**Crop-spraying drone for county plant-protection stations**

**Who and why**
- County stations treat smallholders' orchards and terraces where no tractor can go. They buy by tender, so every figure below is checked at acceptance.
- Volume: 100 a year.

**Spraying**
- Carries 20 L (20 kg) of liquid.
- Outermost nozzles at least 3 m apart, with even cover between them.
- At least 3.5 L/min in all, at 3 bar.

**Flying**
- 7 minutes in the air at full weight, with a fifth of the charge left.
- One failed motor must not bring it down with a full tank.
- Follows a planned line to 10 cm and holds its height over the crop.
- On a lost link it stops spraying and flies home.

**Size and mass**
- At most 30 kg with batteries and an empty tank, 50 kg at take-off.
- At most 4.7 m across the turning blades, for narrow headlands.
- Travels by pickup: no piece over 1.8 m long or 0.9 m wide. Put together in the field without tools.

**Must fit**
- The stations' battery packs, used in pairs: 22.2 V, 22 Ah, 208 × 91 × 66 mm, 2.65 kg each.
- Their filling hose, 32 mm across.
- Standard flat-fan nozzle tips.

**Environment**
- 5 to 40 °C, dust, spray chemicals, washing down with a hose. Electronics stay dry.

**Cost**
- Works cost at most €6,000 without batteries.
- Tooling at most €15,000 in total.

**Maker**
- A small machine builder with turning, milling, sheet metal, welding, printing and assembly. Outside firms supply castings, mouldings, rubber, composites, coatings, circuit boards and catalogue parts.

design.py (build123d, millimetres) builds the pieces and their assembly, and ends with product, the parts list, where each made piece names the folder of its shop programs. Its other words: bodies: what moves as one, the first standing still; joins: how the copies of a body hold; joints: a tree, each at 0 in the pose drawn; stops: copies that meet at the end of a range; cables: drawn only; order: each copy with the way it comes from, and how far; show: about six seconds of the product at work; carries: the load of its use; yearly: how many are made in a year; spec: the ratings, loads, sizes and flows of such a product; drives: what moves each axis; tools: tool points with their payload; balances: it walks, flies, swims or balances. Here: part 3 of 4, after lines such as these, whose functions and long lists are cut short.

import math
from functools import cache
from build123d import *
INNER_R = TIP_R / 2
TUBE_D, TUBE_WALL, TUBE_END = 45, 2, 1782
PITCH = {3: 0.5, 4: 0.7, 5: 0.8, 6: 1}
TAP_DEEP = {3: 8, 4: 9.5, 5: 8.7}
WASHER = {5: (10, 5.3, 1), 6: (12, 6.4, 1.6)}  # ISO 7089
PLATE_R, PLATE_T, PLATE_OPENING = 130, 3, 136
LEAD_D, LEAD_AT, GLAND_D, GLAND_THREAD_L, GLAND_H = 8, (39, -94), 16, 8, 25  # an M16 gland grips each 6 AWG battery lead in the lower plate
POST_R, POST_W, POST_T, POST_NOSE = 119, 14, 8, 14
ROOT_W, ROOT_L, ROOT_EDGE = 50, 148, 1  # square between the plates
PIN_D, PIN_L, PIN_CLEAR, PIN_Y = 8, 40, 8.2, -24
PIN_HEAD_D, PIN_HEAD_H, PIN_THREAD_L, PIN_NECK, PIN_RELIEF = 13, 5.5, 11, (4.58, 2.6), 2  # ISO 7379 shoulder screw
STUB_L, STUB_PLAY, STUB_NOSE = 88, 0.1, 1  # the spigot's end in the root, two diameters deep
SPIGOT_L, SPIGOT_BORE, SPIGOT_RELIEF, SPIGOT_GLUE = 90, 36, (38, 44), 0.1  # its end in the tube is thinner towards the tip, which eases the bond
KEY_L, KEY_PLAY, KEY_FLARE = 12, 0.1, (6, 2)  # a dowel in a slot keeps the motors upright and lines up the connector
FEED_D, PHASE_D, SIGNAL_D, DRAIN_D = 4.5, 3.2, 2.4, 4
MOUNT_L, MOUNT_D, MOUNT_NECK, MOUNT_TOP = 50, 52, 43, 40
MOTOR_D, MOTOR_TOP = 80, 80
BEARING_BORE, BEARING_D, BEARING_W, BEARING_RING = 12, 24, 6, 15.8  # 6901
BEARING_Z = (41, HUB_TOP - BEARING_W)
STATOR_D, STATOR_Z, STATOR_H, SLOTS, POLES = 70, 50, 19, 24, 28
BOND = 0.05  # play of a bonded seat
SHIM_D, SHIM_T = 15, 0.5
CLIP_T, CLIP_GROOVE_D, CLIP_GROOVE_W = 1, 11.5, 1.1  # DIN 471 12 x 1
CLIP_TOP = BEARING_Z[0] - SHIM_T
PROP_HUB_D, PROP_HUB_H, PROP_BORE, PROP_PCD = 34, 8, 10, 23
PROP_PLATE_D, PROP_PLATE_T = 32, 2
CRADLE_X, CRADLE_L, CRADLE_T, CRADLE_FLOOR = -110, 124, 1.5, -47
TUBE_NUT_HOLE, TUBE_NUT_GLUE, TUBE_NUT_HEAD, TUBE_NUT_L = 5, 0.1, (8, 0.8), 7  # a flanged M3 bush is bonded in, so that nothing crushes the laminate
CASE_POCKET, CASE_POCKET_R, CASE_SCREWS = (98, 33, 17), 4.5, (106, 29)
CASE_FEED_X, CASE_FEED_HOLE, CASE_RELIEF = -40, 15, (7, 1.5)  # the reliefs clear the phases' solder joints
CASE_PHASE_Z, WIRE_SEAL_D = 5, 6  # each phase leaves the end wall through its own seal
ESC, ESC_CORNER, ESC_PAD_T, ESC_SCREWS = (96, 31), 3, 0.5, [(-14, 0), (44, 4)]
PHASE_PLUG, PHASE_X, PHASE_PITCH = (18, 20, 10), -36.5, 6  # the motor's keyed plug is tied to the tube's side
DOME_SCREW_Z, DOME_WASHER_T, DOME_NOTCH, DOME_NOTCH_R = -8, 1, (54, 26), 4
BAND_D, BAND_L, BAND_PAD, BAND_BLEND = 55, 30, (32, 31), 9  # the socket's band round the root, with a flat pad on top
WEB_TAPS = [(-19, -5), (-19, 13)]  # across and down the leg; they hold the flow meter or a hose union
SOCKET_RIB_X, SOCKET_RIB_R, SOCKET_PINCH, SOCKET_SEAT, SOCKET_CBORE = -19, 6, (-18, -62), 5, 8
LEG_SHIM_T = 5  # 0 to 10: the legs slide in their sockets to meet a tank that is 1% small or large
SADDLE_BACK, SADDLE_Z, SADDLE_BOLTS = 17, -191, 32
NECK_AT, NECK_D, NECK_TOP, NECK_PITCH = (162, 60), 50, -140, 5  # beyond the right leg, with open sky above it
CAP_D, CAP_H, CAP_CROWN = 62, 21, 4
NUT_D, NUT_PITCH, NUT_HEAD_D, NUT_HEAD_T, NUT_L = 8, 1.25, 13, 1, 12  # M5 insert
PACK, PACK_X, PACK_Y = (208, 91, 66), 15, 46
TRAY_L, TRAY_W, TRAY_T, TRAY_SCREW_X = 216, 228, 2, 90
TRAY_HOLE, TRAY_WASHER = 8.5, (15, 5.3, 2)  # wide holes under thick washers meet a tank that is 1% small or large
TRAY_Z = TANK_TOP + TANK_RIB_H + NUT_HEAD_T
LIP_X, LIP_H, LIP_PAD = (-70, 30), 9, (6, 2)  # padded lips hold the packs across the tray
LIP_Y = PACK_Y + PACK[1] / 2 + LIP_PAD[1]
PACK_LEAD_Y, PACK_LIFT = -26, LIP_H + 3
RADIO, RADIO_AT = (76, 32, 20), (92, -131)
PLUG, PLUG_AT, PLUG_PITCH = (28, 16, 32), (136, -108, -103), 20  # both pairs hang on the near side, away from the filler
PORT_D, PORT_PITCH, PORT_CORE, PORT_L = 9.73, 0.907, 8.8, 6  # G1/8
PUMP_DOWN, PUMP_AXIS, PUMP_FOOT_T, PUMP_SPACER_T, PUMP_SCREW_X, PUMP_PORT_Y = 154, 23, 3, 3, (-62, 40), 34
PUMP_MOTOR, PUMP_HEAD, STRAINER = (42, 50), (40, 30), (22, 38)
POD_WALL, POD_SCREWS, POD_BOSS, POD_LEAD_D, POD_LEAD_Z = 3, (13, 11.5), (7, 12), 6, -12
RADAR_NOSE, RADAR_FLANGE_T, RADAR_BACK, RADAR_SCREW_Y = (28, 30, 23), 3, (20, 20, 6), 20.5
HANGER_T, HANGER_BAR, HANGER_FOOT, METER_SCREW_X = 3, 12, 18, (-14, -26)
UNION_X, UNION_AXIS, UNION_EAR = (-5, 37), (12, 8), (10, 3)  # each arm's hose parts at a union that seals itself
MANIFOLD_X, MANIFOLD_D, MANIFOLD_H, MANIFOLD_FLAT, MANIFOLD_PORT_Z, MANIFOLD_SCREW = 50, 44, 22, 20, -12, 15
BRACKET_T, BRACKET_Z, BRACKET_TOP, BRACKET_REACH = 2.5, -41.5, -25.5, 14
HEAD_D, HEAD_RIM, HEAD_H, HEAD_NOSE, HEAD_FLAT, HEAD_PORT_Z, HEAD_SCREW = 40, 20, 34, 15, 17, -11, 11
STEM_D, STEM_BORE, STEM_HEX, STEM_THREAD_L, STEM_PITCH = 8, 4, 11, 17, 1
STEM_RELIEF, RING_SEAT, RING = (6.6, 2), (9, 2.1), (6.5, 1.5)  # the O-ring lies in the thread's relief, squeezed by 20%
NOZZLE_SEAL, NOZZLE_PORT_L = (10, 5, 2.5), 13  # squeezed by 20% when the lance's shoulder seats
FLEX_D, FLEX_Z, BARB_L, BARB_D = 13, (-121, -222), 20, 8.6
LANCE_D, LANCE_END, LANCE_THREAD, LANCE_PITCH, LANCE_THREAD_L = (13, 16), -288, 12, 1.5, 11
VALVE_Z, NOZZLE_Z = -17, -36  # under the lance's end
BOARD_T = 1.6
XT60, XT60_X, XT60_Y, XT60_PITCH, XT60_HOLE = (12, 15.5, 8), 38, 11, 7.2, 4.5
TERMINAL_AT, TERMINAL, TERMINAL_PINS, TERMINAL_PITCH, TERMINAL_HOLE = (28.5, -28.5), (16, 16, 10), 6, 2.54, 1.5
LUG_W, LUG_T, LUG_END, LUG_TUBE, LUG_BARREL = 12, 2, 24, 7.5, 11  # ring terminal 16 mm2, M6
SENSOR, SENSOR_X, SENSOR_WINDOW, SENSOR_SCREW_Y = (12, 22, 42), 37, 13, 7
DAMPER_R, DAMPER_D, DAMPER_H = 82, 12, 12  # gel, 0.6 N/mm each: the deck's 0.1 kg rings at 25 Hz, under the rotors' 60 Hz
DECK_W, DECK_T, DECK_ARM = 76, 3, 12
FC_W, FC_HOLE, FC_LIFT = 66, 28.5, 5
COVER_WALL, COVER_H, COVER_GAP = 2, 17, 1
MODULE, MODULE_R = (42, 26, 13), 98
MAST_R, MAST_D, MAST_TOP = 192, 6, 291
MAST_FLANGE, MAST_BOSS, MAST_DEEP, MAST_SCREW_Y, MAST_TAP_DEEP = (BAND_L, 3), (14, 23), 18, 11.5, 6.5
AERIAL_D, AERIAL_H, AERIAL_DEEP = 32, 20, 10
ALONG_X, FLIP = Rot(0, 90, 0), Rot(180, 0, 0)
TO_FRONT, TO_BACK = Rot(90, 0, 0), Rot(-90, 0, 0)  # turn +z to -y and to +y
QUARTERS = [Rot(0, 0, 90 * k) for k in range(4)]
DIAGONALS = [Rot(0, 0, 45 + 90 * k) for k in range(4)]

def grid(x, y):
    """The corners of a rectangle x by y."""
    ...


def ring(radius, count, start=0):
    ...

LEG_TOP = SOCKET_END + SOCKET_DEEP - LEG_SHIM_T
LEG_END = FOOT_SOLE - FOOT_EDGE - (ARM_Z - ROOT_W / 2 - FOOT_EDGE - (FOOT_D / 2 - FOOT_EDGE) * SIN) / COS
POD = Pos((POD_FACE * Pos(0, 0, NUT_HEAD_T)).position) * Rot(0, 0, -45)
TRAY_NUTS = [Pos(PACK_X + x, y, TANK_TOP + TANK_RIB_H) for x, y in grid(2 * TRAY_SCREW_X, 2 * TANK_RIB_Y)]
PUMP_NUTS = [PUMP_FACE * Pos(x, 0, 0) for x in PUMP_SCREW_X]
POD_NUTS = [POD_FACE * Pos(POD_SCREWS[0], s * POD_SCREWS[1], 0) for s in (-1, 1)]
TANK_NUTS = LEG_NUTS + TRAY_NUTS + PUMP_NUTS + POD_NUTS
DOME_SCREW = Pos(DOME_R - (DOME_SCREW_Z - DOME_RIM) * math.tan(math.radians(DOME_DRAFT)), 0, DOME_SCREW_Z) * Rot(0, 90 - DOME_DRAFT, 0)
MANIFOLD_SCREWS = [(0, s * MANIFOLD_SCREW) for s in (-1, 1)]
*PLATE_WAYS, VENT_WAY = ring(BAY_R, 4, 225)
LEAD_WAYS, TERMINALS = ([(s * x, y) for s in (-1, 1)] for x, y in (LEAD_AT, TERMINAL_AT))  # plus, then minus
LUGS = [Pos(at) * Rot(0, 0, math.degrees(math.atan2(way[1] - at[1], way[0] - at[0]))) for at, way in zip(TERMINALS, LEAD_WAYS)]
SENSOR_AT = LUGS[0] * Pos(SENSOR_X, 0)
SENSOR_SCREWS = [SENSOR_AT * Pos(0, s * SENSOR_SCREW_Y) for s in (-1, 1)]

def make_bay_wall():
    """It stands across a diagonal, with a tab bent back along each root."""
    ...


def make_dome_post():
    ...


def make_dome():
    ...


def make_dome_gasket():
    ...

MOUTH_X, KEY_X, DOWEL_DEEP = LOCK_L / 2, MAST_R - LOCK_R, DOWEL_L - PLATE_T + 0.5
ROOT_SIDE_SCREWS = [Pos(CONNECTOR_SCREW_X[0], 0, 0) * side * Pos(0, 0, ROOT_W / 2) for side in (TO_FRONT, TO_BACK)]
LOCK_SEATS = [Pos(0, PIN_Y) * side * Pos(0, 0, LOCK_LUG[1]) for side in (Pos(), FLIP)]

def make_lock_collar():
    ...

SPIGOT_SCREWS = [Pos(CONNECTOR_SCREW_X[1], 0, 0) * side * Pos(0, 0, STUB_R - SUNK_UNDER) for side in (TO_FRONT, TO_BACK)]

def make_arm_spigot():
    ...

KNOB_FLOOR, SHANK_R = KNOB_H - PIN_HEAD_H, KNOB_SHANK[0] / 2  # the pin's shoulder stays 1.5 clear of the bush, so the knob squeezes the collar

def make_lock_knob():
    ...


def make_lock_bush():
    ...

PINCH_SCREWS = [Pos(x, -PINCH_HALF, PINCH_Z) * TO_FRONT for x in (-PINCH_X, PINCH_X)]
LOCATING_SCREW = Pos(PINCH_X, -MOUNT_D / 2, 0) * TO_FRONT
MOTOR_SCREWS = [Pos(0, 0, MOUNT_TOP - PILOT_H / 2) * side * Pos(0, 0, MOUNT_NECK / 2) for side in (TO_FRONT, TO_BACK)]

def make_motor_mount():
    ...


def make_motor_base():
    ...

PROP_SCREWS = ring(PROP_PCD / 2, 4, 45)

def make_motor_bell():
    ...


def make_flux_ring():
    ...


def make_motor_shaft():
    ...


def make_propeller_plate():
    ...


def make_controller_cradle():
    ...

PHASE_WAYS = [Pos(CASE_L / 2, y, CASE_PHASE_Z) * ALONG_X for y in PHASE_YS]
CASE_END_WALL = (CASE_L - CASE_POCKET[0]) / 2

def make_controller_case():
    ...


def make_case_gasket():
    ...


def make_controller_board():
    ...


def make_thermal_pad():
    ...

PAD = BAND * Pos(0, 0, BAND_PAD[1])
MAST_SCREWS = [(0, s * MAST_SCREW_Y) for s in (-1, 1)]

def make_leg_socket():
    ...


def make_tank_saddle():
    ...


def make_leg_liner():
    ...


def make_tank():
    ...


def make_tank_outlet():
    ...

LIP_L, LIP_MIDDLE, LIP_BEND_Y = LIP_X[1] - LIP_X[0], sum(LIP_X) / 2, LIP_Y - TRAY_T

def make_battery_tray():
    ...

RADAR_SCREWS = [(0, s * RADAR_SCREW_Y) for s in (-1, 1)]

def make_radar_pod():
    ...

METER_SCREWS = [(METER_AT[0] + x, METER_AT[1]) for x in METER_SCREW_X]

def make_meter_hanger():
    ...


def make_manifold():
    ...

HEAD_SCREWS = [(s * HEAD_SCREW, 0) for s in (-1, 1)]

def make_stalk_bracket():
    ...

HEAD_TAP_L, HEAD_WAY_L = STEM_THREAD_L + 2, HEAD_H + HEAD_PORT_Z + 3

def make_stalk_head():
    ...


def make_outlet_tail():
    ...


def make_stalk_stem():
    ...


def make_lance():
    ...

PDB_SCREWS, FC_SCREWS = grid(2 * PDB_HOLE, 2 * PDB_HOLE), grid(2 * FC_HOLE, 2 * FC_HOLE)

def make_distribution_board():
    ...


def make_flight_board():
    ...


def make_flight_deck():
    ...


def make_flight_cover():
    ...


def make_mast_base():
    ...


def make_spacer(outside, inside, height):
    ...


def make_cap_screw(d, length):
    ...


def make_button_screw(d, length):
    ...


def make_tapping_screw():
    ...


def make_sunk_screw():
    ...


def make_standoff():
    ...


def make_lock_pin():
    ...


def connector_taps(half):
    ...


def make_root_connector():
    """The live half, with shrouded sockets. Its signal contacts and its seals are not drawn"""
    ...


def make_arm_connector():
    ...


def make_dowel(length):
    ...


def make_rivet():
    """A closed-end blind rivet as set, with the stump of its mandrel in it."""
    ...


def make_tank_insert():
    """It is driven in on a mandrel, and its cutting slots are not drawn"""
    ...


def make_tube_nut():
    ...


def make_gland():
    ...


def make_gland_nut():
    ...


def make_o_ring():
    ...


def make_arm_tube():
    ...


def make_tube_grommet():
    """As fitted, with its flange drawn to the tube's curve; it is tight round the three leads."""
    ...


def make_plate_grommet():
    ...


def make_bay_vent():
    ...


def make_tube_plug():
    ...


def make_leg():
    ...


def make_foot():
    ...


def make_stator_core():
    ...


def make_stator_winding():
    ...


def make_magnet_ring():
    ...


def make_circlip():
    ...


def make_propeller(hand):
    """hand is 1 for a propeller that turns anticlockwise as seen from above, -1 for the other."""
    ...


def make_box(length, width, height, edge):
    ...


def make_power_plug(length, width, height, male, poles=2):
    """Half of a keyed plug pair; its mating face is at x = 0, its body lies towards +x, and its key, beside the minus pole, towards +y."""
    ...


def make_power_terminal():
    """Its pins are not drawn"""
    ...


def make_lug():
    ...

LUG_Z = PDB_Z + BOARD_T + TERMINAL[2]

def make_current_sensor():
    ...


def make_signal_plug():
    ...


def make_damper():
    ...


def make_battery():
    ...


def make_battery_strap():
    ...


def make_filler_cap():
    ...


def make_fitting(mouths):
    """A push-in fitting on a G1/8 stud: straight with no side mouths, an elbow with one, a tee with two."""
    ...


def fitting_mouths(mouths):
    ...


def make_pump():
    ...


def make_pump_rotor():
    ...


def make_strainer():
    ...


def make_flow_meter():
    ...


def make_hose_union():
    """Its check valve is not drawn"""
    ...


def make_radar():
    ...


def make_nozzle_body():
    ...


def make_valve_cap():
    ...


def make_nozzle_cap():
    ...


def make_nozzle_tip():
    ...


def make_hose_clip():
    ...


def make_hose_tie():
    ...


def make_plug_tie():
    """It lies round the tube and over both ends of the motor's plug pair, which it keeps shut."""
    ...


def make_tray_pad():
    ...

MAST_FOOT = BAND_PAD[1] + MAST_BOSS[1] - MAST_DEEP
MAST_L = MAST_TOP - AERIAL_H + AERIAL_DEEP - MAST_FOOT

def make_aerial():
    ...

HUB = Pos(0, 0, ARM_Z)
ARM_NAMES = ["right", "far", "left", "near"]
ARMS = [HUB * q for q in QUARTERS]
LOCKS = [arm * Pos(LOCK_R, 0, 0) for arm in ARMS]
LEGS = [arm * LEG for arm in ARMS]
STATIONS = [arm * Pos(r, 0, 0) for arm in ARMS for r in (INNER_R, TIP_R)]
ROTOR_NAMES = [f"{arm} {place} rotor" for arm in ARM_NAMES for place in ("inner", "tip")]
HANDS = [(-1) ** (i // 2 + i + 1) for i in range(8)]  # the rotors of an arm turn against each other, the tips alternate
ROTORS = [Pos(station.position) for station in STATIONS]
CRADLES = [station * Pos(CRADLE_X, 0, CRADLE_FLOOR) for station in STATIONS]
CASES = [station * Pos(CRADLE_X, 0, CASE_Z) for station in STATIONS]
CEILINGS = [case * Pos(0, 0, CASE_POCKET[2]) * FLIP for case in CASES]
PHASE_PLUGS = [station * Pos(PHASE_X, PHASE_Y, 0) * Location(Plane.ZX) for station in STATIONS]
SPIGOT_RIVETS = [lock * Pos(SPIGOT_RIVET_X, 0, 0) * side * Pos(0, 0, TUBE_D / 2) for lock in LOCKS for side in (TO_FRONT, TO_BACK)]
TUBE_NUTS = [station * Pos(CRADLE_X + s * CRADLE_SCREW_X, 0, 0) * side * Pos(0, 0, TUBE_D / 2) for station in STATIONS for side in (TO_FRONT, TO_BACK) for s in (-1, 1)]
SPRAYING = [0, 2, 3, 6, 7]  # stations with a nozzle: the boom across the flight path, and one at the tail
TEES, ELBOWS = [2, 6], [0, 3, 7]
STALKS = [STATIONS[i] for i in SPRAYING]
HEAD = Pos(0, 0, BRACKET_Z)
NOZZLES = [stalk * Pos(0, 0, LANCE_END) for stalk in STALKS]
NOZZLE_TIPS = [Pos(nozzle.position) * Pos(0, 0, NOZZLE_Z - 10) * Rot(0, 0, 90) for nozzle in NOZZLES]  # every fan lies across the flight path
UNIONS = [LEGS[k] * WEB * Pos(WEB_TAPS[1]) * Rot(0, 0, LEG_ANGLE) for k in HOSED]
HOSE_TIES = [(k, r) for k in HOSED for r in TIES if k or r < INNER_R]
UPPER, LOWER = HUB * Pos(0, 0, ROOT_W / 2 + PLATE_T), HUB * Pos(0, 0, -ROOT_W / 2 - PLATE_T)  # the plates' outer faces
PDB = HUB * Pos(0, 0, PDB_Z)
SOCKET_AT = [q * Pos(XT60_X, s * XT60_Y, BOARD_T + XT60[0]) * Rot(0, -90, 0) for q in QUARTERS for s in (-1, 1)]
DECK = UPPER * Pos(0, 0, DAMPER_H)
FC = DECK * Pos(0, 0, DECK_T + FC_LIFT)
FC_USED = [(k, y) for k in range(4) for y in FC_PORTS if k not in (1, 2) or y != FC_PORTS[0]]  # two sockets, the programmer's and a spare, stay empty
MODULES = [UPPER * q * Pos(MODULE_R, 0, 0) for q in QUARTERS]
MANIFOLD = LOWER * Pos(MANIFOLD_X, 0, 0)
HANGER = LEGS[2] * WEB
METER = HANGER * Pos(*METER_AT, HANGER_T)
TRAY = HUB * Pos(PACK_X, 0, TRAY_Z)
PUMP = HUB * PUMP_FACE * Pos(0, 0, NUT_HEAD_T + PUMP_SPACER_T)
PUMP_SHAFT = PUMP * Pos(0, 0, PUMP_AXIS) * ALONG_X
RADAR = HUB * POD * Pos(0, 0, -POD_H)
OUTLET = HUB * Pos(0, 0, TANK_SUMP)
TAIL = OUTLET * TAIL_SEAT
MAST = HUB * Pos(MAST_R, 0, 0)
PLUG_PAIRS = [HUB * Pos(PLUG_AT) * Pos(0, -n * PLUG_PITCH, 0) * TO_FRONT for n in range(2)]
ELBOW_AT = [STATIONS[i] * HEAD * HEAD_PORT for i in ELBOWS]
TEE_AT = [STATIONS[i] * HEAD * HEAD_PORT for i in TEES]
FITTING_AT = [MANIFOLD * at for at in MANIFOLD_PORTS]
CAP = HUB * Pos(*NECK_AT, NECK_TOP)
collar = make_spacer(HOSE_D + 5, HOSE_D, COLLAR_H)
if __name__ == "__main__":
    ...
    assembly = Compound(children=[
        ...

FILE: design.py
        *[HUB * q * Pos(POST_R, 0, 0) * make_dome_post() for q in DIAGONALS],  # Dome post
        *[face * Pos(at) * make_cap_screw(4, 10) for face in (LOWER * FLIP, UPPER) for at in ring(POST_R, 4, 45)],  # Post screw
        *[HUB * q * make_bay_wall() for q in DIAGONALS],  # Bay wall
        *[LOWER * Pos(at) * Rot(0, 0, 225 + 90 * n) * make_plate_grommet() for n, at in enumerate(PLATE_WAYS)],  # Plate grommet
        LOWER * Pos(VENT_WAY) * make_bay_vent(),  # Bay vent-1
        *[lock * make_root_connector() for lock in LOCKS],  # Root connector
        *[lock * at * make_button_screw(3, 10) for lock in LOCKS for at in ROOT_SIDE_SCREWS],  # Connector screw
        *[LOWER * Pos(at) * FLIP * make_gland() for at in LEAD_WAYS],  # Lead gland
        *[LOWER * Pos(x, y, PLATE_T) * make_gland_nut() for x, y in LEAD_WAYS],  # Gland nut
        HUB * Pos(0, 0, ROOT_W / 2) * make_dome_gasket(),  # Dome gasket-1
        HUB * make_dome(),  # Dome-1
        *[HUB * q * DOME_SCREW * make_spacer(9, 4.1, DOME_WASHER_T) for q in DIAGONALS],  # Dome washer
        *[HUB * q * DOME_SCREW * Pos(0, 0, DOME_WASHER_T) * make_button_screw(4, 10) for q in DIAGONALS],  # Dome screw
        *[lock * make_lock_collar() for lock in LOCKS],  # Lock collar
        *[lock * LOCK_SEATS[0] * Pos(0, 0, KNOB_FLOOR - PIN_L) * make_lock_pin() for lock in LOCKS],  # Lock pin
        *[lock * LOCK_SEATS[0] * make_lock_knob() for lock in LOCKS],  # Lock knob
        *[lock * LOCK_SEATS[1] * FLIP * make_lock_bush() for lock in LOCKS],  # Lock bush
        *[leg * PAD * FLIP * make_dowel(KEY_L) for leg in LEGS],  # Arm key
        *[lock * make_arm_spigot() for lock in LOCKS],  # Arm spigot
        *[lock * make_arm_connector() for lock in LOCKS],  # Arm connector
        *[lock * at * make_sunk_screw() for lock in LOCKS for at in SPIGOT_SCREWS],  # Spigot screw
        *[at * make_rivet() for at in SPIGOT_RIVETS],  # Spigot rivet
        *[arm * make_arm_tube() for arm in ARMS],  # Arm tube
        *[arm * Pos(TUBE_END, 0, 0) * ALONG_X * make_tube_plug() for arm in ARMS],  # Tube plug
        *[station * Pos(CRADLE_X + CASE_FEED_X, 0, 0) * FLIP * make_tube_grommet() for station in STATIONS],  # Tube grommet
        *[station * make_motor_mount() for station in STATIONS],  # Motor mount
        *[station * at * Pos(0, 0, BRACKET_T * (i in SPRAYING)) * make_cap_screw(4, 18) for i, station in enumerate(STATIONS) for at in PINCH_SCREWS],  # Pinch screw
        *[station * LOCATING_SCREW * make_button_screw(3, 6) for station in STATIONS],  # Locating screw
        *[station * at * make_button_screw(4, 8) for station in STATIONS for at in MOTOR_SCREWS],  # Motor screw
        *[station * make_motor_base() for station in STATIONS],  # Motor base
        *[station * make_stator_core() for station in STATIONS],  # Stator core
        *[station * make_stator_winding() for station in STATIONS],  # Stator winding
        *[station * Pos(0, 0, z) * make_spacer(BEARING_D, BEARING_RING + 0.6, BEARING_W) for station in STATIONS for z in BEARING_Z],  # Bearing outer ring
        *[rotor * Pos(0, 0, z) * make_spacer(BEARING_RING, BEARING_BORE, BEARING_W) for rotor in ROTORS for z in BEARING_Z],  # Bearing inner ring
        *[rotor * make_motor_shaft() for rotor in ROTORS],  # Motor shaft
        *[rotor * Pos(0, 0, CLIP_TOP) * make_spacer(SHIM_D, BEARING_BORE + 0.05, SHIM_T) for rotor in ROTORS],  # Shim
        *[rotor * Pos(0, 0, CLIP_TOP - CLIP_T) * make_circlip() for rotor in ROTORS],  # Circlip
        *[rotor * make_motor_bell() for rotor in ROTORS],  # Motor bell
        *[rotor * make_flux_ring() for rotor in ROTORS],  # Flux ring
        *[rotor * make_magnet_ring() for rotor in ROTORS],  # Magnet ring
        *[rotor * Pos(0, 0, MOTOR_TOP) * make_propeller(1) for rotor, hand in zip(ROTORS, HANDS) if hand > 0],  # Propeller CCW
        *[rotor * Pos(0, 0, MOTOR_TOP) * make_propeller(-1) for rotor, hand in zip(ROTORS, HANDS) if hand < 0],  # Propeller CW
        *[rotor * Pos(0, 0, MOTOR_TOP + PROP_HUB_H) * make_propeller_plate() for rotor in ROTORS],  # Propeller plate
        *[rotor * Pos(x, y, MOTOR_TOP + PROP_HUB_H + PROP_PLATE_T) * make_button_screw(3, 16) for rotor in ROTORS for x, y in PROP_SCREWS],  # Propeller screw
        *[cradle * make_controller_cradle() for cradle in CRADLES],  # Controller cradle
        *[cradle * Pos(0, 0, CRADLE_T) * make_case_gasket() for cradle in CRADLES],  # Case gasket
        *[case * make_controller_case() for case in CASES],  # Controller case
        *[case * at * FLIP * make_spacer(WIRE_SEAL_D + 0.6, PHASE_D, CASE_END_WALL) for case in CASES for at in PHASE_WAYS],  # Wire seal
        *[ceiling * make_thermal_pad() for ceiling in CEILINGS],  # Thermal pad
        *[ceiling * Pos(0, 0, ESC_PAD_T) * make_controller_board() for ceiling in CEILINGS],  # Controller board

        *[ceiling * Pos(x, y, ESC_PAD_T + BOARD_T) * make_cap_screw(3, 5) for ceiling in CEILINGS for x, y in ESC_SCREWS],  # Board screw
        *[cradle * Pos(at) * FLIP * make_button_screw(3, 8) for cradle in CRADLES for at in grid(*CASE_SCREWS)],  # Case screw
        *[at * make_tube_nut() for at in TUBE_NUTS],  # Tube nut
        *[at * Pos(0, 0, TUBE_NUT_HEAD[1] + CRADLE_T) * make_button_screw(3, 10) for at in TUBE_NUTS],  # Cradle screw
        *[at * make_power_plug(*PHASE_PLUG, True, 3) for at in PHASE_PLUGS],  # Motor plug
        *[at * Rot(0, 180, 0) * make_power_plug(*PHASE_PLUG, False, 3) for at in PHASE_PLUGS],  # Motor socket
        *[station * Pos(PHASE_X + PHASE_PITCH / 2, 0, 0) * make_plug_tie() for station in STATIONS],  # Plug tie
        *[leg * make_leg_socket() for leg in LEGS],  # Leg socket
        *[leg * Pos(SOCKET_PINCH[0], -SOCKET_SEAT, SOCKET_PINCH[1]) * TO_FRONT * make_cap_screw(4, 12) for leg in LEGS],  # Leg screw
        *[leg * make_leg() for leg in LEGS],  # Leg
        *[leg * Pos(0, 0, LEG_TOP) * make_spacer(24, 17, LEG_SHIM_T) for leg in LEGS],  # Leg shim
        *[leg * Pos(0, 0, SADDLE_Z) * make_leg_liner() for leg in LEGS],  # Leg liner
        *[leg * Pos(0, 0, LEG_END) * make_foot() for leg in LEGS],  # Foot
        *[leg * Pos(0, 0, SADDLE_Z) * Rot(0, s * 90, 0) * Pos(0, 0, -SADDLE_BACK) * make_tank_saddle() for leg in LEGS for s in (1, -1)],  # Tank saddle
        *[leg * Pos(SADDLE_BACK, 0, SADDLE_Z + s * SADDLE_BOLTS / 2) * ALONG_X * make_cap_screw(5, 45) for leg in LEGS for s in (-1, 1)],  # Tank bolt
        HUB * make_tank(),  # Tank-1
        *[HUB * at * make_tank_insert() for at in TANK_NUTS],  # Tank insert
        CAP * make_filler_cap(),  # Filler cap-1
        OUTLET * make_tank_outlet(),  # Tank outlet-1
        TAIL * make_outlet_tail(),  # Outlet tail-1
        TRAY * make_battery_tray(),  # Battery tray-1
        *[HUB * at * Pos(0, 0, NUT_HEAD_T + TRAY_T) * make_spacer(*TRAY_WASHER) for at in TRAY_NUTS],  # Tray washer
        *[HUB * at * Pos(0, 0, NUT_HEAD_T + TRAY_T + TRAY_WASHER[2]) * make_button_screw(5, 12) for at in TRAY_NUTS],  # Tray screw
        *[TRAY * Pos(LIP_MIDDLE, s * (LIP_Y - LIP_PAD[1] / 2), TRAY_T + LIP_H) * make_tray_pad() for s in (-1, 1)],  # Tray pad
        *[TRAY * Pos(0, s * PACK_Y, TRAY_T) * make_battery() for s in (-1, 1)],  # Battery
        *[TRAY * Pos(0, s * PACK_Y, 0) * make_battery_strap() for s in (-1, 1)],  # Battery strap
        *[at * make_power_plug(PLUG[0], PLUG[2], PLUG[1], False) for at in PLUG_PAIRS],  # Battery plug
        *[at * Rot(0, 180, 0) * make_power_plug(PLUG[0], PLUG[2], PLUG[1], True) for at in PLUG_PAIRS],  # Battery socket
        HUB * Pos(*RADIO_AT, TRAY_Z + TRAY_T) * make_box(*RADIO, 4),  # Data radio-1
        HUB * POD * make_radar_pod(),  # Radar pod-1
        *[HUB * at * Pos(0, 0, NUT_HEAD_T + POD_WALL) * make_spacer(*WASHER[5]) for at in POD_NUTS],  # Pod washer
        *[HUB * at * Pos(0, 0, NUT_HEAD_T + POD_WALL + WASHER[5][2]) * make_cap_screw(5, 12) for at in POD_NUTS],  # Pod screw
        RADAR * make_radar(),  # Radar-1
        *[RADAR * Pos(x, y, -RADAR_FLANGE_T) * FLIP * make_tapping_screw() for x, y in RADAR_SCREWS],  # Radar screw
        PUMP * make_pump(),  # Pump-1
        PUMP_SHAFT * make_pump_rotor(),  # Pump rotor-1
        *[HUB * at * Pos(0, 0, NUT_HEAD_T) * make_spacer(16, 5.2, PUMP_SPACER_T) for at in PUMP_NUTS],  # Pump spacer
        *[PUMP * Pos(x, 0, PUMP_FOOT_T) * make_spacer(*WASHER[5]) for x in PUMP_SCREW_X],  # Pump washer
        *[PUMP * Pos(x, 0, PUMP_FOOT_T + WASHER[5][2]) * make_cap_screw(5, 16) for x in PUMP_SCREW_X],  # Pump screw
        PUMP_SHAFT * Pos(0, 0, PUMP_HEAD[1]) * make_strainer(),  # Strainer-1
        HANGER * make_meter_hanger(),  # Meter hanger-1
        *[HANGER * Pos(x, y, HANGER_T) * make_cap_screw(3, 8) for x, y in WEB_TAPS],  # Hanger screw
        METER * make_flow_meter(),  # Flow meter-1
        *[HANGER * Pos(at) * FLIP * make_button_screw(3, 10) for at in METER_SCREWS],  # Meter screw
        *[at * make_hose_union() for at in UNIONS],  # Hose union
        *[at * Pos(0, 0, UNION_EAR[1]) * make_cap_screw(3, 8) for at in UNIONS],  # Union screw
        MANIFOLD * make_manifold(),  # Manifold-1
        *[MANIFOLD * Pos(x, y, -MANIFOLD_H) * FLIP * make_cap_screw(3, 25) for x, y in MANIFOLD_SCREWS],  # Manifold screw
        *[at * make_fitting(0) for at in FITTING_AT],  # Hose fitting
        *[at * mouth * collar for at in FITTING_AT for mouth in fitting_mouths(0)],  # Fitting collar
        *[at * make_fitting(1) for at in ELBOW_AT],  # Hose elbow
        *[at * mouth * collar for at in ELBOW_AT for mouth in fitting_mouths(1)],  # Elbow collar
        *[at * make_fitting(2) for at in TEE_AT],  # Hose tee
        *[at * mouth * collar for at in TEE_AT for mouth in fitting_mouths(2)],  # Tee collar
        *[ARMS[k] * Pos(r, 0, 0) * make_hose_tie() for k, r in HOSE_TIES],  # Hose tie
        *[stalk * HEAD * make_stalk_bracket() for stalk in STALKS],  # Stalk bracket
        *[stalk * HEAD * make_stalk_head() for stalk in STALKS],  # Stalk head
        *[stalk * HEAD * Pos(x, y, BRACKET_T) * make_cap_screw(4, 12) for stalk in STALKS for x, y in HEAD_SCREWS],  # Head screw
        *[stalk * HEAD * Pos(0, 0, -HEAD_H) * make_stalk_stem() for stalk in STALKS],  # Stalk stem
        *[stalk * HEAD * Pos(0, 0, STEM_RELIEF[1] / 2 - HEAD_H) * make_o_ring() for stalk in STALKS],  # Stem ring
        *[stalk * Pos(0, 0, FLEX_Z[1]) * make_spacer(FLEX_D, STEM_D, FLEX_Z[0] - FLEX_Z[1]) for stalk in STALKS],  # Drop hose
        *[stalk * Pos(0, 0, z) * make_hose_clip() for stalk in STALKS for z in (FLEX_Z[0] - 7, FLEX_Z[1] + 7)],  # Hose clip
        *[nozzle * make_lance() for nozzle in NOZZLES],  # Lance
        *[nozzle * Pos(0, 0, -NOZZLE_PORT_L) * make_spacer(*NOZZLE_SEAL) for nozzle in NOZZLES],  # Nozzle seal
        *[nozzle * make_nozzle_body() for nozzle in NOZZLES],  # Nozzle body
        *[nozzle * Pos(22, 0, VALVE_Z) * ALONG_X * make_valve_cap() for nozzle in NOZZLES],  # Valve cap
        *[nozzle * Pos(0, 0, NOZZLE_Z) * make_nozzle_cap() for nozzle in NOZZLES],  # Nozzle cap
        *[at * make_nozzle_tip() for at in NOZZLE_TIPS],  # Nozzle tip
        PDB * make_distribution_board(),  # Distribution board-1
        *[HUB * Pos(x, y, -ROOT_W / 2) * make_standoff() for x, y in PDB_SCREWS],  # Standoff
        *[face * Pos(at) * make_cap_screw(3, 8) for face in (LOWER * FLIP, PDB * Pos(0, 0, BOARD_T)) for at in PDB_SCREWS],  # Standoff screw
        *[PDB * at * Rot(0, 180, 0) * make_power_plug(*XT60, False) for at in SOCKET_AT],  # Power socket
        *[PDB * at * make_power_plug(*XT60, True) for at in SOCKET_AT],  # Power plug
        *[PDB * Pos(x, y, BOARD_T) * make_power_terminal() for x, y in TERMINALS],  # Power terminal
        *[HUB * at * Pos(0, 0, LUG_Z) * make_lug() for at in LUGS],  # Cable lug
        *[HUB * at * Pos(0, 0, LUG_Z + LUG_T) * make_spacer(*WASHER[6]) for at in LUGS],  # Lug washer
        *[HUB * at * Pos(0, 0, LUG_Z + LUG_T + WASHER[6][2]) * make_cap_screw(6, 12) for at in LUGS],  # Lug screw
        LOWER * SENSOR_AT * Pos(0, 0, PLATE_T) * make_current_sensor(),  # Current sensor-1
        *[LOWER * at * FLIP * make_cap_screw(3, 8) for at in SENSOR_SCREWS],  # Sensor screw
        *[UPPER * Pos(at) * make_damper() for at in ring(DAMPER_R, 4, 45)],  # Damper
        DECK * make_flight_deck(),  # Flight deck-1
        *[DECK * Pos(x, y, DECK_T) * make_cap_screw(3, 6) for x, y in ring(DAMPER_R, 4, 45)],  # Deck screw
        *[DECK * Pos(x, y, DECK_T) * make_spacer(6, 3.2, FC_LIFT) for x, y in FC_SCREWS],  # Board spacer
        FC * make_flight_board(),  # Flight board-1
        *[FC * QUARTERS[k] * Pos(FC_W / 2, y, BOARD_T) * make_signal_plug() for k, y in FC_USED],  # Signal plug
        DECK * Pos(0, 0, DECK_T) * make_flight_cover(),  # Flight cover-1
        *[DECK * Pos(x, y, DECK_T + COVER_H) * make_cap_screw(3, 20) for x, y in FC_SCREWS],  # Cover screw
        MODULES[0] * make_box(*MODULE, 3),  # Position receiver-1
        MODULES[1] * make_box(*MODULE, 3),  # Regulator-1
        MODULES[2] * make_box(*MODULE, 3),  # Pump driver-1
        MODULES[3] * make_box(*MODULE, 3),  # Control receiver-1
        MAST * Pos(0, 0, BAND_PAD[1]) * make_mast_base(),  # Mast base-1
        *[MAST * Pos(x, y, BAND_PAD[1] + MAST_FLANGE[1]) * make_cap_screw(3, 8) for x, y in MAST_SCREWS],  # Mast screw
        MAST * Pos(0, 0, MAST_FOOT) * make_spacer(MAST_D - BOND, MAST_D - 2, MAST_L),  # Mast-1
        MAST * Pos(0, 0, MAST_TOP - AERIAL_H) * make_aerial(),  # Aerial-1
    ])


# ======== Product ========


def of(piece, unit=0, per=1):
    """The names of a piece's copies in one unit (an arm, a station, a stalk) that has per of them."""
    return [f"{piece}-{unit * per + n + 1}" for n in range(per)]


def one(piece, unit=0):
    return of(piece, unit)[0]


def point(frame, at=(0, 0, 0)):
    return [round(v, 3) for v in (frame * Pos(at)).position]


def heading(frame, way):
    return [round(v, 5) for v in (Rot(*frame.orientation) * Pos(Vector(way).normalized())).position]


X, Y, Z, BACK, SIDE, BELOW = (1, 0, 0), (0, 1, 0), (0, 0, 1), (-1, 0, 0), (0, -1, 0), (0, 0, -1)


def put(copies, frame=HUB, way=Z, travel=40):
    return {"put": [copies] if isinstance(copies, str) else copies, "from": heading(frame, way), "travel": travel}


def group(name, first, *steps):
    return {"group": name, "steps": [{"put": [first]}, *steps]}


def made(name, material, finish, *threads):
    return {name: {"folder": name.lower().replace(" ", "_"), "material": material, "finish": finish, **({"threads": list(threads)} if threads else {})}}


def bought(name, sold_as, material, finish, grams, *threads, **words):
    return {name: {"bought": sold_as, "material": material, "finish": finish, "grams": grams, **({"threads": list(threads)} if threads else {}), **words}}


def screws(finish, sizes):
    return {name: {"bought": size, "finish": finish} for name, size in sizes.items()}


def thread(male, d, pitch, start, end, frame=Pos()):
    return {"male": male, "d": d, "pitch": pitch, "from": point(frame, (0, 0, start)), "to": point(frame, (0, 0, end))}


def m3_taps(places):
    return [thread(False, 3, PITCH[3], 0, -TAP_DEEP[3], at) for at in places]


AL6061, AL7075, AL5052 = "aluminium 6061-T6", "aluminium 7075-T6", "aluminium 5052-H32"
BLACK, RED, CARBON, MILKY = "black anodised", "#d8202a anodised", "#1c1e21 plastic", "#f0f0e4 plastic"
CONNECTOR = "round blind-mate {}, 4 poles of 60 A and 6 for signals, 60 V, sealed to IP67"
STATOR = "wound stator 70 x 19, bore 38, 24 slots, 135 rpm/V, 44 V, 28 A, 50 A peak"
BATTERY_PAIR, MOTOR_PAIR = "anti-spark plug pair, 150 A, 350 A for 10 s", "keyed three-pole plug pair, 60 A, sealed to IP67"
PUMP_UNIT = "diaphragm pump with DC motor 12 V 45 W, 5 L/min, 3 bar, G1/8 inlet, 8 mm push-in outlet"
NOZZLE_UNIT = "nozzle holder with anti-drip valve, bayonet cap and 110-02 flat fan tip"
STRAIGHT, ELBOW, TEE = (f"push-in {kind} G1/8, 8 mm hose" for kind in ("fitting", "elbow", "branch tee"))
STUD = thread(True, PORT_D, PORT_PITCH, 0, -PORT_L)
PROPELLER = "carbon propeller 27 x 8.8, "

PIECES = {
    **made("Lower plate", AL7075, BLACK), **made("Upper plate", AL7075, BLACK), **made("Dome post", AL6061, BLACK), **made("Bay wall", AL5052, BLACK),
    **made("Dome", "ASA", "#e8262b plastic"), **made("Dome gasket", "foam", "black foam"),
    **made("Arm root", AL7075, BLACK), **made("Arm spigot", AL7075, BLACK), **made("Lock collar", AL7075, BLACK), **made("Lock knob", AL7075, RED), **made("Lock bush", AL7075, RED),
    **made("Motor mount", AL6061, BLACK), **made("Motor base", AL6061, BLACK), **made("Motor bell", AL6061, BLACK),
    **made("Flux ring", "mild steel S235", "black paint"), **made("Motor shaft", "stainless steel 420", "stainless steel"), **made("Propeller plate", AL6061, BLACK),
    **made("Controller cradle", AL5052, BLACK), **made("Controller case", AL6061, "aluminium"), **made("Case gasket", "foam", "black foam"),
    **made("Controller board", "FR4", "green"), **made("Thermal pad", "silicone", "grey plastic"),
    **made("Leg socket", AL7075, BLACK), **made("Tank saddle", AL6061, BLACK), **made("Leg liner", AL6061, BLACK),
    **made("Tank", "HDPE", MILKY), **made("Outlet tail", "HDPE", MILKY),
    **made("Tank outlet", "HDPE", "black plastic"), **made("Battery tray", AL5052, BLACK), **made("Radar pod", "PA12", "black plastic"),
    **made("Meter hanger", AL5052, BLACK), **made("Manifold", "acetal (POM)", "black plastic"),
    **made("Stalk bracket", AL5052, "aluminium"), **made("Stalk head", "acetal (POM)", "black plastic", thread(False, STEM_D, STEM_PITCH, RING_SEAT[1] - HEAD_H, HEAD_TAP_L - HEAD_H)),
    **made("Stalk stem", "stainless steel 303", "stainless steel", thread(True, STEM_D, STEM_PITCH, STEM_RELIEF[1], STEM_THREAD_L)), **made("Lance", "acetal (POM)", "black plastic"),
    **made("Distribution board", "FR4", "green"), **made("Flight board", "FR4", "green"),
    **made("Flight deck", AL6061, BLACK), **made("Flight cover", "PA12", "dark grey plastic"), **made("Mast base", AL6061, "aluminium"),
    **screws("stainless steel", {
        "Root screw": "ISO4762 M5x10", "Post screw": "ISO4762 M4x10", "Dome screw": "ISO7380 M4x10", "Root dowel": "ISO2338 5x10", "Arm key": "ISO2338 5x12",
        "Connector screw": "ISO7380 M3x10", "Spigot screw": "ISO10642 M3x8", "Union screw": "ISO4762 M3x8", "Pod washer": "ISO7089 M5", "Pump washer": "ISO7089 M5",
        "Case screw": "ISO7380 M3x8", "Cradle screw": "ISO7380 M3x10", "Board screw": "ISO4762 M3x5", "Tank bolt": "ISO4762 M5x45", "Tray screw": "ISO7380 M5x12", "Pod screw": "ISO4762 M5x12", "Radar screw": "TAPPING 2.9x9.5",
        "Pump screw": "ISO4762 M5x16", "Hanger screw": "ISO4762 M3x8", "Meter screw": "ISO7380 M3x10", "Manifold screw": "ISO4762 M3x25", "Head screw": "ISO4762 M4x12",
        "Standoff screw": "ISO4762 M3x8", "Deck screw": "ISO4762 M3x6", "Cover screw": "ISO4762 M3x20", "Mast screw": "ISO4762 M3x8",
        "Lug screw": "ISO4762 M6x12", "Lug washer": "ISO7089 M6", "Sensor screw": "ISO4762 M3x8"}),
    **screws("blackened steel", {
        "Motor screw": "ISO7380 M4x8", "Pinch screw": "ISO4762 M4x18", "Locating screw": "ISO7380 M3x6", "Propeller screw": "ISO7380 M3x16", "Leg screw": "ISO4762 M4x12"}),
    **screws("black plastic", {"Lead gland": "GLAND M16"}), **screws("black rubber", {"Stem ring": "ORING 6.5x1.5"}),  # the O-ring is FKM
    **screws("steel", {"Bearing outer ring": "BEARING 6901", "Bearing inner ring": "BEARING 6901"}),
    **bought("Lock pin", "shoulder screw 8 x 40, M6, ISO 7379, 12.9", "alloy steel 12.9", "blackened steel", 23, thread(True, 6, PITCH[6], -PIN_NECK[1], -PIN_THREAD_L)),
    **bought("Root connector", CONNECTOR.format("socket"), "PA6-GF30", "black plastic", 55, *m3_taps(connector_taps(0))),
    **bought("Arm connector", CONNECTOR.format("plug"), "PA6-GF30", "black plastic", 25, *m3_taps(connector_taps(1))),
    **bought("Tray washer", "thick washer DIN 7349 M5, 15 x 2, stainless", "stainless steel 304", "stainless steel", 2.4),
    **bought("Leg shim", "peelable laminated shim 17 x 24 x 5", "aluminium", "aluminium", 3),
    # The tubes come cut and drilled to drawing from their maker
    **bought("Arm tube", "carbon fibre tube 45 x 41 x 1526", "carbon fibre", CARBON, 627),
    **bought("Leg", "carbon fibre tube 25 x 22 x 850", "carbon fibre", CARBON, 144),
    **bought("Mast", "carbon fibre tube 6 x 4 x 245", "carbon fibre", "grey plastic", 6),
    **bought("Tube plug", "tube end plug for tube dia. 45 x 2", "polyethylene", "black plastic", 8),
    **bought("Foot", "rubber ferrule for tube dia. 25", "rubber", "#4a2620 plastic", 10),
    **bought("Tube grommet", "slit sealing grommet for an 18 mm hole, 2 mm wall, leads 4.5, 4.5 and 2.4", "rubber EPDM", "black rubber", 3.5, flexible=True),
    **bought("Wire seal", "single-wire seal for a 6 mm bore, lead 3.2", "silicone", "black rubber", 0.25),
    **bought("Plate grommet", "slit sealing grommet for a 20 mm hole, 3 mm panel, two leads 3.5", "rubber EPDM", "black rubber", 3, flexible=True),
    **bought("Bay vent", "push-in membrane vent for a 20 mm hole, 3 mm panel, IP67", "silicone", "black rubber", 2.5, flexible=True),
    **bought("Gland nut", "lock nut M16 x 1.5 for a cable gland, nylon", "PA6", "black plastic", 1.3, thread(False, GLAND_D, 1.5, 0, 5)),
    **bought("Spigot rivet", "sealed blind rivet 3.2 x 9.5, dome head, stainless", "stainless steel 304", "blackened steel", 0.7, set=True),
    **bought("Tube nut", "flanged threaded bush M3 for bonding, 4.9 x 7, stainless", "stainless steel 304", "stainless steel", 0.9, thread(False, 3, 0.5, TUBE_NUT_HEAD[1], -TUBE_NUT_L)),
    **bought("Tank insert", "self-cutting flanged insert M5 for soft plastics, 8 x 12, stainless", "stainless steel 316", "stainless steel", 4,
             thread(False, 5, 0.8, NUT_HEAD_T, -NUT_L), thread(True, NUT_D, -NUT_PITCH, 0, -NUT_L)),
    **bought("Stator core", STATOR, "electrical steel", "dark grey steel", 204), **bought("Stator winding", STATOR, "copper", "copper", 104),
    **bought("Magnet ring", "segmented neodymium magnet ring 76 x 71 x 20, 28 poles, N45SH", "neodymium", "nickel", 75),
    **bought("Shim", "shim ring 12 x 15 x 0.5", "stainless steel 304", "stainless steel", 0.25),
    **bought("Circlip", "shaft circlip DIN 471 12 x 1, groove 11.5 x 1.1", "spring steel", "blackened spring steel", 0.5, flexible=True),
    **bought("Propeller CCW", PROPELLER + "anticlockwise", "carbon fibre", CARBON, 95), **bought("Propeller CW", PROPELLER + "clockwise", "carbon fibre", CARBON, 95),
    **bought("Filler cap", "vented screw cap 54 x 5 with liner", "PP", "black plastic", 20),
    # The packs are ordered with their monitor board
    **bought("Battery", "lithium polymer pack 6S 22.2 V 22 Ah with 6 AWG leads, balance plug, protection and thermistor", "lithium polymer cells", "#1257b8 plastic", 2650),
    **bought("Battery strap", "webbing strap 25 mm with cam buckle", "fabric", "black fabric", 20, flexible=True),
    **bought("Tray pad", "self-adhesive foam strip 100 x 6 x 2", "foam", "black foam", 0.2),
    **bought("Battery plug", BATTERY_PAIR, "PA6", "#f2c218 plastic", 25), **bought("Battery socket", BATTERY_PAIR, "PA6", "#d8202a plastic", 25),
    **bought("Power socket", "XT60-F upright board socket, 60 A", "PA6", "#f2c218 plastic", 4), **bought("Power plug", "XT60-M cable plug, 60 A", "PA6", "#f2c218 plastic", 4),
    **bought("Motor plug", MOTOR_PAIR, "PA6", "black plastic", 5), **bought("Motor socket", MOTOR_PAIR, "PA6", "black plastic", 5),
    **bought("Plug tie", "cable tie 2.5 x 200, nylon", "PA66", "black plastic", 0.5, flexible=True),
    **bought("Power terminal", "board terminal M6, 36 pins, 350 A", "brass", "tin", 21, thread(False, 6, 1, TERMINAL[2], 0)),
    **bought("Cable lug", "bare ring terminal 16 mm2, M6", "copper, tinned", "tin", 4.9),
    **bought("Current sensor", "Hall current sensor 400 A, 13 mm window, 5 V, output 0 to 3.3 V", "PBT", "black plastic", 25,
             *m3_taps(Pos(0, s * SENSOR_SCREW_Y) * FLIP for s in (-1, 1))),
    **bought("Signal plug", "JST GH socket with its latching plug, 4 poles", "PA6", "white plastic", 0.4),
    **bought("Data radio", "data radio 900 MHz 5 V 2 W, serial port", "ABS", "black plastic", 55),
    **bought("Position receiver", "RTK positioning receiver 5 V 1 W", "ABS", "grey plastic", 22),
    **bought("Regulator", "step-down regulator 60 V to 5 V, 5 A, with an output for the battery's voltage", "aluminium", "aluminium", 28),
    **bought("Pump driver", "pump driver 60 V to 12 V, 6 A, opto-isolated pulse input", "aluminium", "#d8202a anodised", 28),
    **bought("Control receiver", "radio control receiver 2.4 GHz 5 V with failsafe", "ABS", "black plastic", 14),
    **bought("Aerial", "GNSS aerial with I2C compass, 5 V", "ABS", "black plastic", 18),
    **bought("Radar", "height radar 24 GHz 5 V 1.5 W, serial port", "PC", "black plastic", 70),
    **bought("Pump", PUMP_UNIT, "PP and steel", "#2b2826 plastic", 210, thread(False, PORT_D, PORT_PITCH, 0, -PORT_L - 2, Pos(PUMP_HEAD[1], 0, PUMP_AXIS) * ALONG_X)),
    **bought("Pump rotor", PUMP_UNIT, "steel and copper", "copper", 90),
    **bought("Pump spacer", "nylon spacer 16 x 5.2 x 3", "PA6", "black plastic", 0.6), **bought("Nozzle seal", "flat seal 10 x 5 x 2.5, FKM", "FKM rubber", "black rubber", 0.25),
    **bought("Dome washer", "rubber washer 9 x 4.1 x 1", "rubber", "black rubber", 0.06),  # takes up the scatter of the formed wall
    **bought("Strainer", "inline strainer 50 mesh, G1/8 to 10 mm push-in", "PP", "black plastic", 10, STUD),
    **bought("Flow meter", "turbine flow meter 0.3 to 6 L/min, 5 V, 8 mm push-in", "acetal", "black plastic", 35, *m3_taps(Pos(x, 0) * FLIP for x in METER_SCREW_X)),
    **bought("Hose union", "self-sealing push-in union with a mounting ear, 8 mm hose", "PBT", "black plastic", 11),
    **bought("Hose fitting", STRAIGHT, "PBT", "grey plastic", 8, STUD), **bought("Fitting collar", STRAIGHT, "acetal", "#1e6fd0 plastic", 0.4),
    **bought("Hose elbow", ELBOW, "PBT", "black plastic", 13, STUD), **bought("Elbow collar", ELBOW, "acetal", "#1e6fd0 plastic", 0.4),
    **bought("Hose tee", TEE, "PBT", "black plastic", 16, STUD), **bought("Tee collar", TEE, "acetal", "#1e6fd0 plastic", 0.4),
    **bought("Hose tie", "cable tie 3.6 x 200, nylon", "PA66", "#8a7a30 plastic", 0.8, flexible=True),
    **bought("Drop hose", "braided silicone hose 13 x 8, 8 bar", "silicone", "white plastic", 10, tube=FLEX_D),
    **bought("Hose clip", "ear clip 13.3, stainless", "stainless steel 304", "stainless steel", 1.5),
    **bought("Nozzle body", NOZZLE_UNIT, "PP", "black plastic", 20, thread(False, LANCE_THREAD, LANCE_PITCH, 0, -LANCE_THREAD_L - 1)),
    **bought("Valve cap", NOZZLE_UNIT, "PP", "#d8202a plastic", 1.5), **bought("Nozzle cap", NOZZLE_UNIT, "acetal", "#0f9a58 plastic", 8),
    **bought("Nozzle tip", NOZZLE_UNIT, "acetal", "#e8d020 plastic", 2),
    **bought("Standoff", "brass pillar M3 x 15, tapped through", "brass", "brass", 2.6, thread(False, 3, 0.5, 0, 7.5), thread(False, 3, 0.5, 15, 7.5)),
    **bought("Damper", "silicone gel mount 12 x 12 M3, 0.6 N/mm, stud and tapped hole", "silicone", "grey rubber", 3, thread(True, 3, 0.5, 0, -5), thread(False, 3, 0.5, DAMPER_H, DAMPER_H - 4)),
    **bought("Board spacer", "nylon spacer M3 x 5", "PA6", "white plastic", 0.12),
}


def propeller(i):
    return one("Propeller CCW" if HANDS[i] > 0 else "Propeller CW", HANDS[:i].count(HANDS[i]))


def stalk_fitting(i):
    return [one("Hose tee", TEES.index(i)), *of("Tee collar", TEES.index(i), 2)] if i in TEES else [one("Hose elbow", ELBOWS.index(i)), one("Elbow collar", ELBOWS.index(i))]


def copies(unit, counts):
    return [name for piece, per in counts.items() for name in of(piece, unit, per)]


MODULE_NAMES = ["Position receiver", "Regulator", "Pump driver", "Control receiver"]
NOZZLE_PARTS = {"Nozzle body": 1, "Valve cap": 1, "Nozzle cap": 1, "Nozzle tip": 1}
PER_STALK = {"Stalk bracket": 1, "Stalk head": 1, "Head screw": 2, "Stalk stem": 1, "Stem ring": 1, "Nozzle seal": 1, "Drop hose": 1, "Hose clip": 2, "Lance": 1, **NOZZLE_PARTS}
PER_STATION = {"Tube grommet": 1, "Motor mount": 1, "Pinch screw": 2, "Locating screw": 1, "Motor screw": 2, "Motor base": 1, "Stator core": 1, "Stator winding": 1,
               "Bearing outer ring": 2, "Controller cradle": 1, "Controller case": 1, "Case gasket": 1, "Wire seal": 3, "Thermal pad": 1, "Controller board": 1, "Board screw": 2,
               "Case screw": 4, "Tube nut": 4, "Cradle screw": 4, "Motor plug": 1, "Motor socket": 1, "Plug tie": 1}
PER_ROTOR = {"Motor bell": 1, "Bearing inner ring": 2, "Motor shaft": 1, "Shim": 1, "Circlip": 1, "Flux ring": 1, "Magnet ring": 1, "Propeller plate": 1, "Propeller screw": 4}


def ties(k):
    return [one("Hose tie", n) for n, (arm, _) in enumerate(HOSE_TIES) if arm == k]


def arm_copies(k):
    names = copies(k, {"Arm tube": 1, "Arm spigot": 1, "Arm connector": 1, "Spigot screw": 2, "Spigot rivet": 2, "Tube plug": 1}) + ties(k)
    for i in (2 * k, 2 * k + 1):
        names += copies(i, PER_STATION) + (copies(SPRAYING.index(i), PER_STALK) + stalk_fitting(i) if i in SPRAYING else [])
    return names


BODIES = {
    "frame": ["Lower plate-1"],
    **{f"{arm} arm": arm_copies(k) for k, arm in enumerate(ARM_NAMES)},
    **{f"{arm} lock": [one("Lock pin", k), one("Lock knob", k)] for k, arm in enumerate(ARM_NAMES)},
    **{name: copies(i, PER_ROTOR) + [propeller(i)] for i, name in enumerate(ROTOR_NAMES)},
    "pump rotor": ["Pump rotor-1"], "filler cap": ["Filler cap-1"],
}

LOCK_TURNS = (PIN_L + PIN_THREAD_L - KNOB_FLOOR + 1) * 360 / PITCH[6]  # ten turns free the pin, and it is then drawn straight out; the whole way is given as turns
# With its hose out of the union and its lock pin drawn, an arm pulls straight out of its root: the aircraft travels as a body 0.89 m square and four arms 1.63 m long
JOINTS = [
    *[{"name": f"{arm} lock", "type": "screw", "on": "frame", "moves": f"{arm} lock", "at": point(LOCKS[k], (0, PIN_Y, 0)), "axis": Z, "pitch": PITCH[6],
       "range": [0, LOCK_TURNS], "comes_out": True} for k, arm in enumerate(ARM_NAMES)],
    *[{"name": f"{arm} arm", "type": "slide", "on": "frame", "moves": f"{arm} arm", "at": point(LOCKS[k], (KEY_X, 0, 0)), "axis": heading(ARMS[k], X), "range": [0, STUB_L + 2],
       "comes_out": True, "after": {f"{arm} lock": LOCK_TURNS}, "holds_by": [one("Lock pin", k), one("Arm spigot", k)]} for k, arm in enumerate(ARM_NAMES)],
    *[{"name": name, "type": "hinge", "on": f"{ARM_NAMES[i // 2]} arm", "moves": name, "at": point(STATIONS[i], (0, 0, STATOR_Z)), "axis": Z} for i, name in enumerate(ROTOR_NAMES)],
    {"name": "pump", "type": "hinge", "on": "frame", "moves": "pump rotor", "at": point(PUMP_SHAFT), "axis": heading(PUMP_SHAFT, Z)},
    {"name": "filler cap", "type": "screw", "on": "frame", "moves": "filler cap", "at": point(CAP), "axis": Z, "pitch": NECK_PITCH,
     "range": [0, (CAP_H - CAP_CROWN) * 360 / NECK_PITCH], "comes_out": True},
]


def dowels(k, side):
    """The two dowels in the underside (0) or the top (1) of root k."""
    return of("Root dowel", 4 * side + k, 2)


def joined(first, second, how, units, per=1):
    """Joins each unit's copy of the first piece to its per copies of the second."""
    return [[one(first, unit), other, how] for unit in range(units) for other in of(second, unit, per)]

JOINS = [
    *joined("Arm tube", "Arm spigot", "glue", 4), *joined("Arm tube", "Motor mount", "clamp", 4, 2),
    *joined("Arm tube", "Tube plug", "press", 4),  # it holds by soft ribs, which are drawn as a plain stem
    *joined("Arm spigot", "Spigot rivet", "stake", 4, 2),  # set blind, by a mandrel
    *joined("Arm tube", "Tube nut", "glue", 4, 8),
    *joined("Arm tube", "Tube grommet", "snap", 4, 2), *joined("Lower plate", "Plate grommet", "snap", 1, len(PLATE_WAYS)), ["Lower plate-1", "Bay vent-1", "snap"],
    *[[one("Bay wall", k), one("Arm root", (k + n) % 4), "glue"] for k in range(4) for n in (0, 1)],  # with polyurethane sealant, which is also run along both plates
    *joined("Controller case", "Wire seal", "press", 8, 3),
    *joined("Arm root", "Leg socket", "glue", 4), *joined("Leg socket", "Arm key", "press", 4), *joined("Arm root", "Lock collar", "glue", 4),
    *joined("Arm tube", "Plug tie", "tie", 4, 2), *joined("Motor plug", "Plug tie", "tie", 8),
    *joined("Lock pin", "Lock knob", "glue", 4), *joined("Lock collar", "Lock bush", "press", 4), *[[one("Arm root", k), dowel, "press"] for k in range(4) for side in (0, 1) for dowel in dowels(k, side)],
    *joined("Motor base", "Stator core", "glue", 8), *joined("Motor base", "Bearing outer ring", "press", 8, 2),
    *joined("Motor shaft", "Bearing inner ring", "press", 8, 2),  # a j5 push fit, held between the bell's boss and the circlip
    *joined("Motor shaft", "Circlip", "snap", 8),
    *joined("Motor bell", "Motor shaft", "press", 8), *joined("Motor bell", "Flux ring", "glue", 8), *joined("Flux ring", "Magnet ring", "glue", 8),
    *joined("Leg socket", "Leg", "clamp", 4), *joined("Leg", "Foot", "press", 4), *joined("Leg", "Leg liner", "glue", 4), *joined("Leg", "Tank saddle", "glue", 4, 2),
    *joined("Battery tray", "Tray pad", "glue", 1, 2), ["Tank-1", "Tank outlet-1", "weld"], ["Tank outlet-1", "Outlet tail-1", "weld"],
    *joined("Battery", "Battery strap", "tie", 2), *joined("Battery tray", "Battery strap", "tie", 1, 2),  # buckled
    *joined("Drop hose", "Hose clip", "clamp", 5, 2), *joined("Drop hose", "Stalk stem", "press", 5), *joined("Drop hose", "Lance", "press", 5),
    *[[one("Arm tube", k), tie, "tie"] for k in range(4) for tie in ties(k)],
    *joined("Distribution board", "Power socket", "solder", 1, 8), *joined("Distribution board", "Power terminal", "solder", 1, 2),
    *joined("Power socket", "Power plug", "press", 8),  # plugged in by hand and held by its sprung contacts
    *joined("Flight board", "Signal plug", "solder", 1, len(FC_USED)),  # only the socket is soldered; its plug latches in and is drawn with it as one
    ["Battery tray-1", "Data radio-1", "glue"], *[["Upper plate-1", one(module), "glue"] for module in MODULE_NAMES],  # by double-sided foam tape
    ["Upper plate-1", "Dome gasket-1", "glue"], ["Mast base-1", "Mast-1", "glue"], ["Mast-1", "Aerial-1", "glue"],
]


def drive_steps(i):
    """Builds a motor, whose rotor is balanced with putty once its magnets are bonded, and its speed controller in its cradle."""
    lower, upper = zip(of("Bearing outer ring", i, 2), of("Bearing inner ring", i, 2))
    return [
        group(f"rotor {i}", one("Motor bell", i), put(one("Motor shaft", i), travel=55), put(one("Flux ring", i), way=BELOW), put(one("Magnet ring", i), way=BELOW)),
        group(f"motor {i}", one("Motor base", i), put(list(upper)), put([one("Stator core", i), one("Stator winding", i)]), put(f"@rotor {i}"), put(list(lower), way=BELOW),
              put(one("Shim", i), way=BELOW), put(one("Circlip", i), way=BELOW)),
        group(f"controller {i}", one("Controller case", i), put(of("Wire seal", i, 3), STATIONS[i], X), put(one("Thermal pad", i), way=BELOW), put(one("Controller board", i), way=BELOW),
              put(of("Board screw", i, 2), way=BELOW), put(one("Case gasket", i), way=BELOW), put(one("Controller cradle", i), way=BELOW, travel=60), put(of("Case screw", i, 4), way=BELOW)),
    ]


def stalk_steps(i):
    n, at = SPRAYING.index(i), STATIONS[i]
    return group(f"stalk {i}", one("Stalk head", n), put(stalk_fitting(i), at, Y), put(one("Stalk bracket", n)), put(of("Head screw", n, 2)),
                 group(f"stem {i}", one("Stalk stem", n), put(one("Stem ring", n))), put(f"@stem {i}", way=BELOW),
                 put(one("Drop hose", n), way=BELOW), put(of("Hose clip", n, 2)[0], way=BELOW, travel=110), put(of("Hose clip", n, 2)[1], way=BELOW), put(one("Lance", n), way=BELOW),
                 put(one("Nozzle seal", n), way=BELOW), put(copies(n, NOZZLE_PARTS), way=BELOW))


def from_both_sides(piece, unit, per_side, arm):
    return [put(of(piece, 2 * unit + n, per_side), arm, way) for n, way in enumerate((SIDE, Y))]


def arm_steps(k):
    at, pair = ARMS[k], (2 * k, 2 * k + 1)
    steps = [put(one("Arm spigot", k), at, BACK, SPIGOT_L + 10), *from_both_sides("Spigot rivet", k, 1, at),
             put(one("Motor mount", pair[0]), at, X, TUBE_END - INNER_R + MOUNT_L), put(one("Motor mount", pair[1]), at, X, 2 * MOUNT_L), put(of("Locating screw", k, 2), at, SIDE),
             *[put(f"@stalk {i}", way=BELOW) for i in pair if i in SPRAYING], put(of("Pinch screw", k, 4), at, SIDE), put(one("Tube plug", k), at, X)]
    for i in pair:
        steps += [put(one("Tube grommet", i), way=BELOW), *from_both_sides("Tube nut", i, 2, at),
                  put(f"@motor {i}"), *from_both_sides("Motor screw", i, 1, at), put(f"@controller {i}", way=BELOW, travel=60), *from_both_sides("Cradle screw", i, 2, at),
                  put([one("Motor plug", i), one("Motor socket", i)], at, SIDE), {"put": [one("Plug tie", i)], "in_place": "tied"}]
    steps += [put(one("Arm connector", k), at, BACK), *from_both_sides("Spigot screw", k, 1, at), *[{"put": ties(k), "in_place": "tied"}] * bool(ties(k))]
    return [*drive_steps(pair[0]), *drive_steps(pair[1]), *[stalk_steps(i) for i in pair if i in SPRAYING], group(f"arm {k}", one("Arm tube", k), *steps)]


def root_steps(k):
    """The key clocks the leg socket, and a rod through the pin's hole clocks the collar, while their bonds cure."""
    at = ARMS[k]
    return [group(f"collar {k}", one("Lock collar", k), put(one("Lock bush", k), way=BELOW)),
            group(f"root {k}", one("Arm root", k), put(dowels(k, 0), way=BELOW), put(dowels(k, 1)), put(one("Leg socket", k), at, X, 120), put(one("Arm key", k)), put(f"@collar {k}", at, X),
                  put(one("Root connector", k), at, BACK, 100), *from_both_sides("Connector screw", k, 1, at)),
            put(f"@root {k}")]


def battery_steps(n, shift):
    """A pack lifts over the tray's lip and leaves between the left and the far leg, where no lead runs. The tank is filled while the packs are out."""
    return [{"put": [one("Battery", n)], "path": [[0, 0, PACK_LIFT], shift, [-400, 400, 0]]}, {"put": [one("Battery strap", n)], "in_place": "tied"},
            put([one("Battery plug", n), one("Battery socket", n)], way=(1, -1, 0), travel=200)]


def leg_steps(k):
    """Liner and saddles are bonded to the leg with two bolts through them. The leg stays loose in its socket until the tank is bolted on, with the aircraft upside down."""
    leg, (inner, outer) = LEGS[k], of("Tank saddle", k, 2)
    return [group(f"leg {k}", one("Leg", k), put(one("Leg liner", k), leg, Z, 230), put(inner, leg, BACK), put(outer, leg, X), put(one("Foot", k), leg, BELOW)),
            put(one("Leg shim", k), leg, BELOW, 70), put(f"@leg {k}", leg, BELOW, 70)]


ORDER = [
    {"put": ["Lower plate-1"]}, put([*of("Plate grommet", 0, len(PLATE_WAYS)), "Bay vent-1"]), put(of("Lead gland", 0, 2), way=BELOW), put(of("Gland nut", 0, 2)),
    put("Current sensor-1"), put(of("Sensor screw", 0, 2), way=BELOW),
    *[step for k in range(4) for step in root_steps(k)],
    put(of("Root screw", 0, 16), way=BELOW), put(of("Bay wall", 0, 4), travel=60),
    put(of("Dome post", 0, 4)), put(of("Post screw", 0, 4), way=BELOW), put(of("Standoff", 0, 4)), put(of("Standoff screw", 0, 4), way=BELOW),
    put("Upper plate-1"), put(of("Root screw", 1, 16)), put(of("Post screw", 1, 4)),
    group("manifold", "Manifold-1", *[put([one("Hose fitting", n), one("Fitting collar", n)], at) for n, at in enumerate(FITTING_AT)]),
    put("@manifold", way=BELOW), put(of("Manifold screw", 0, 2), way=BELOW),
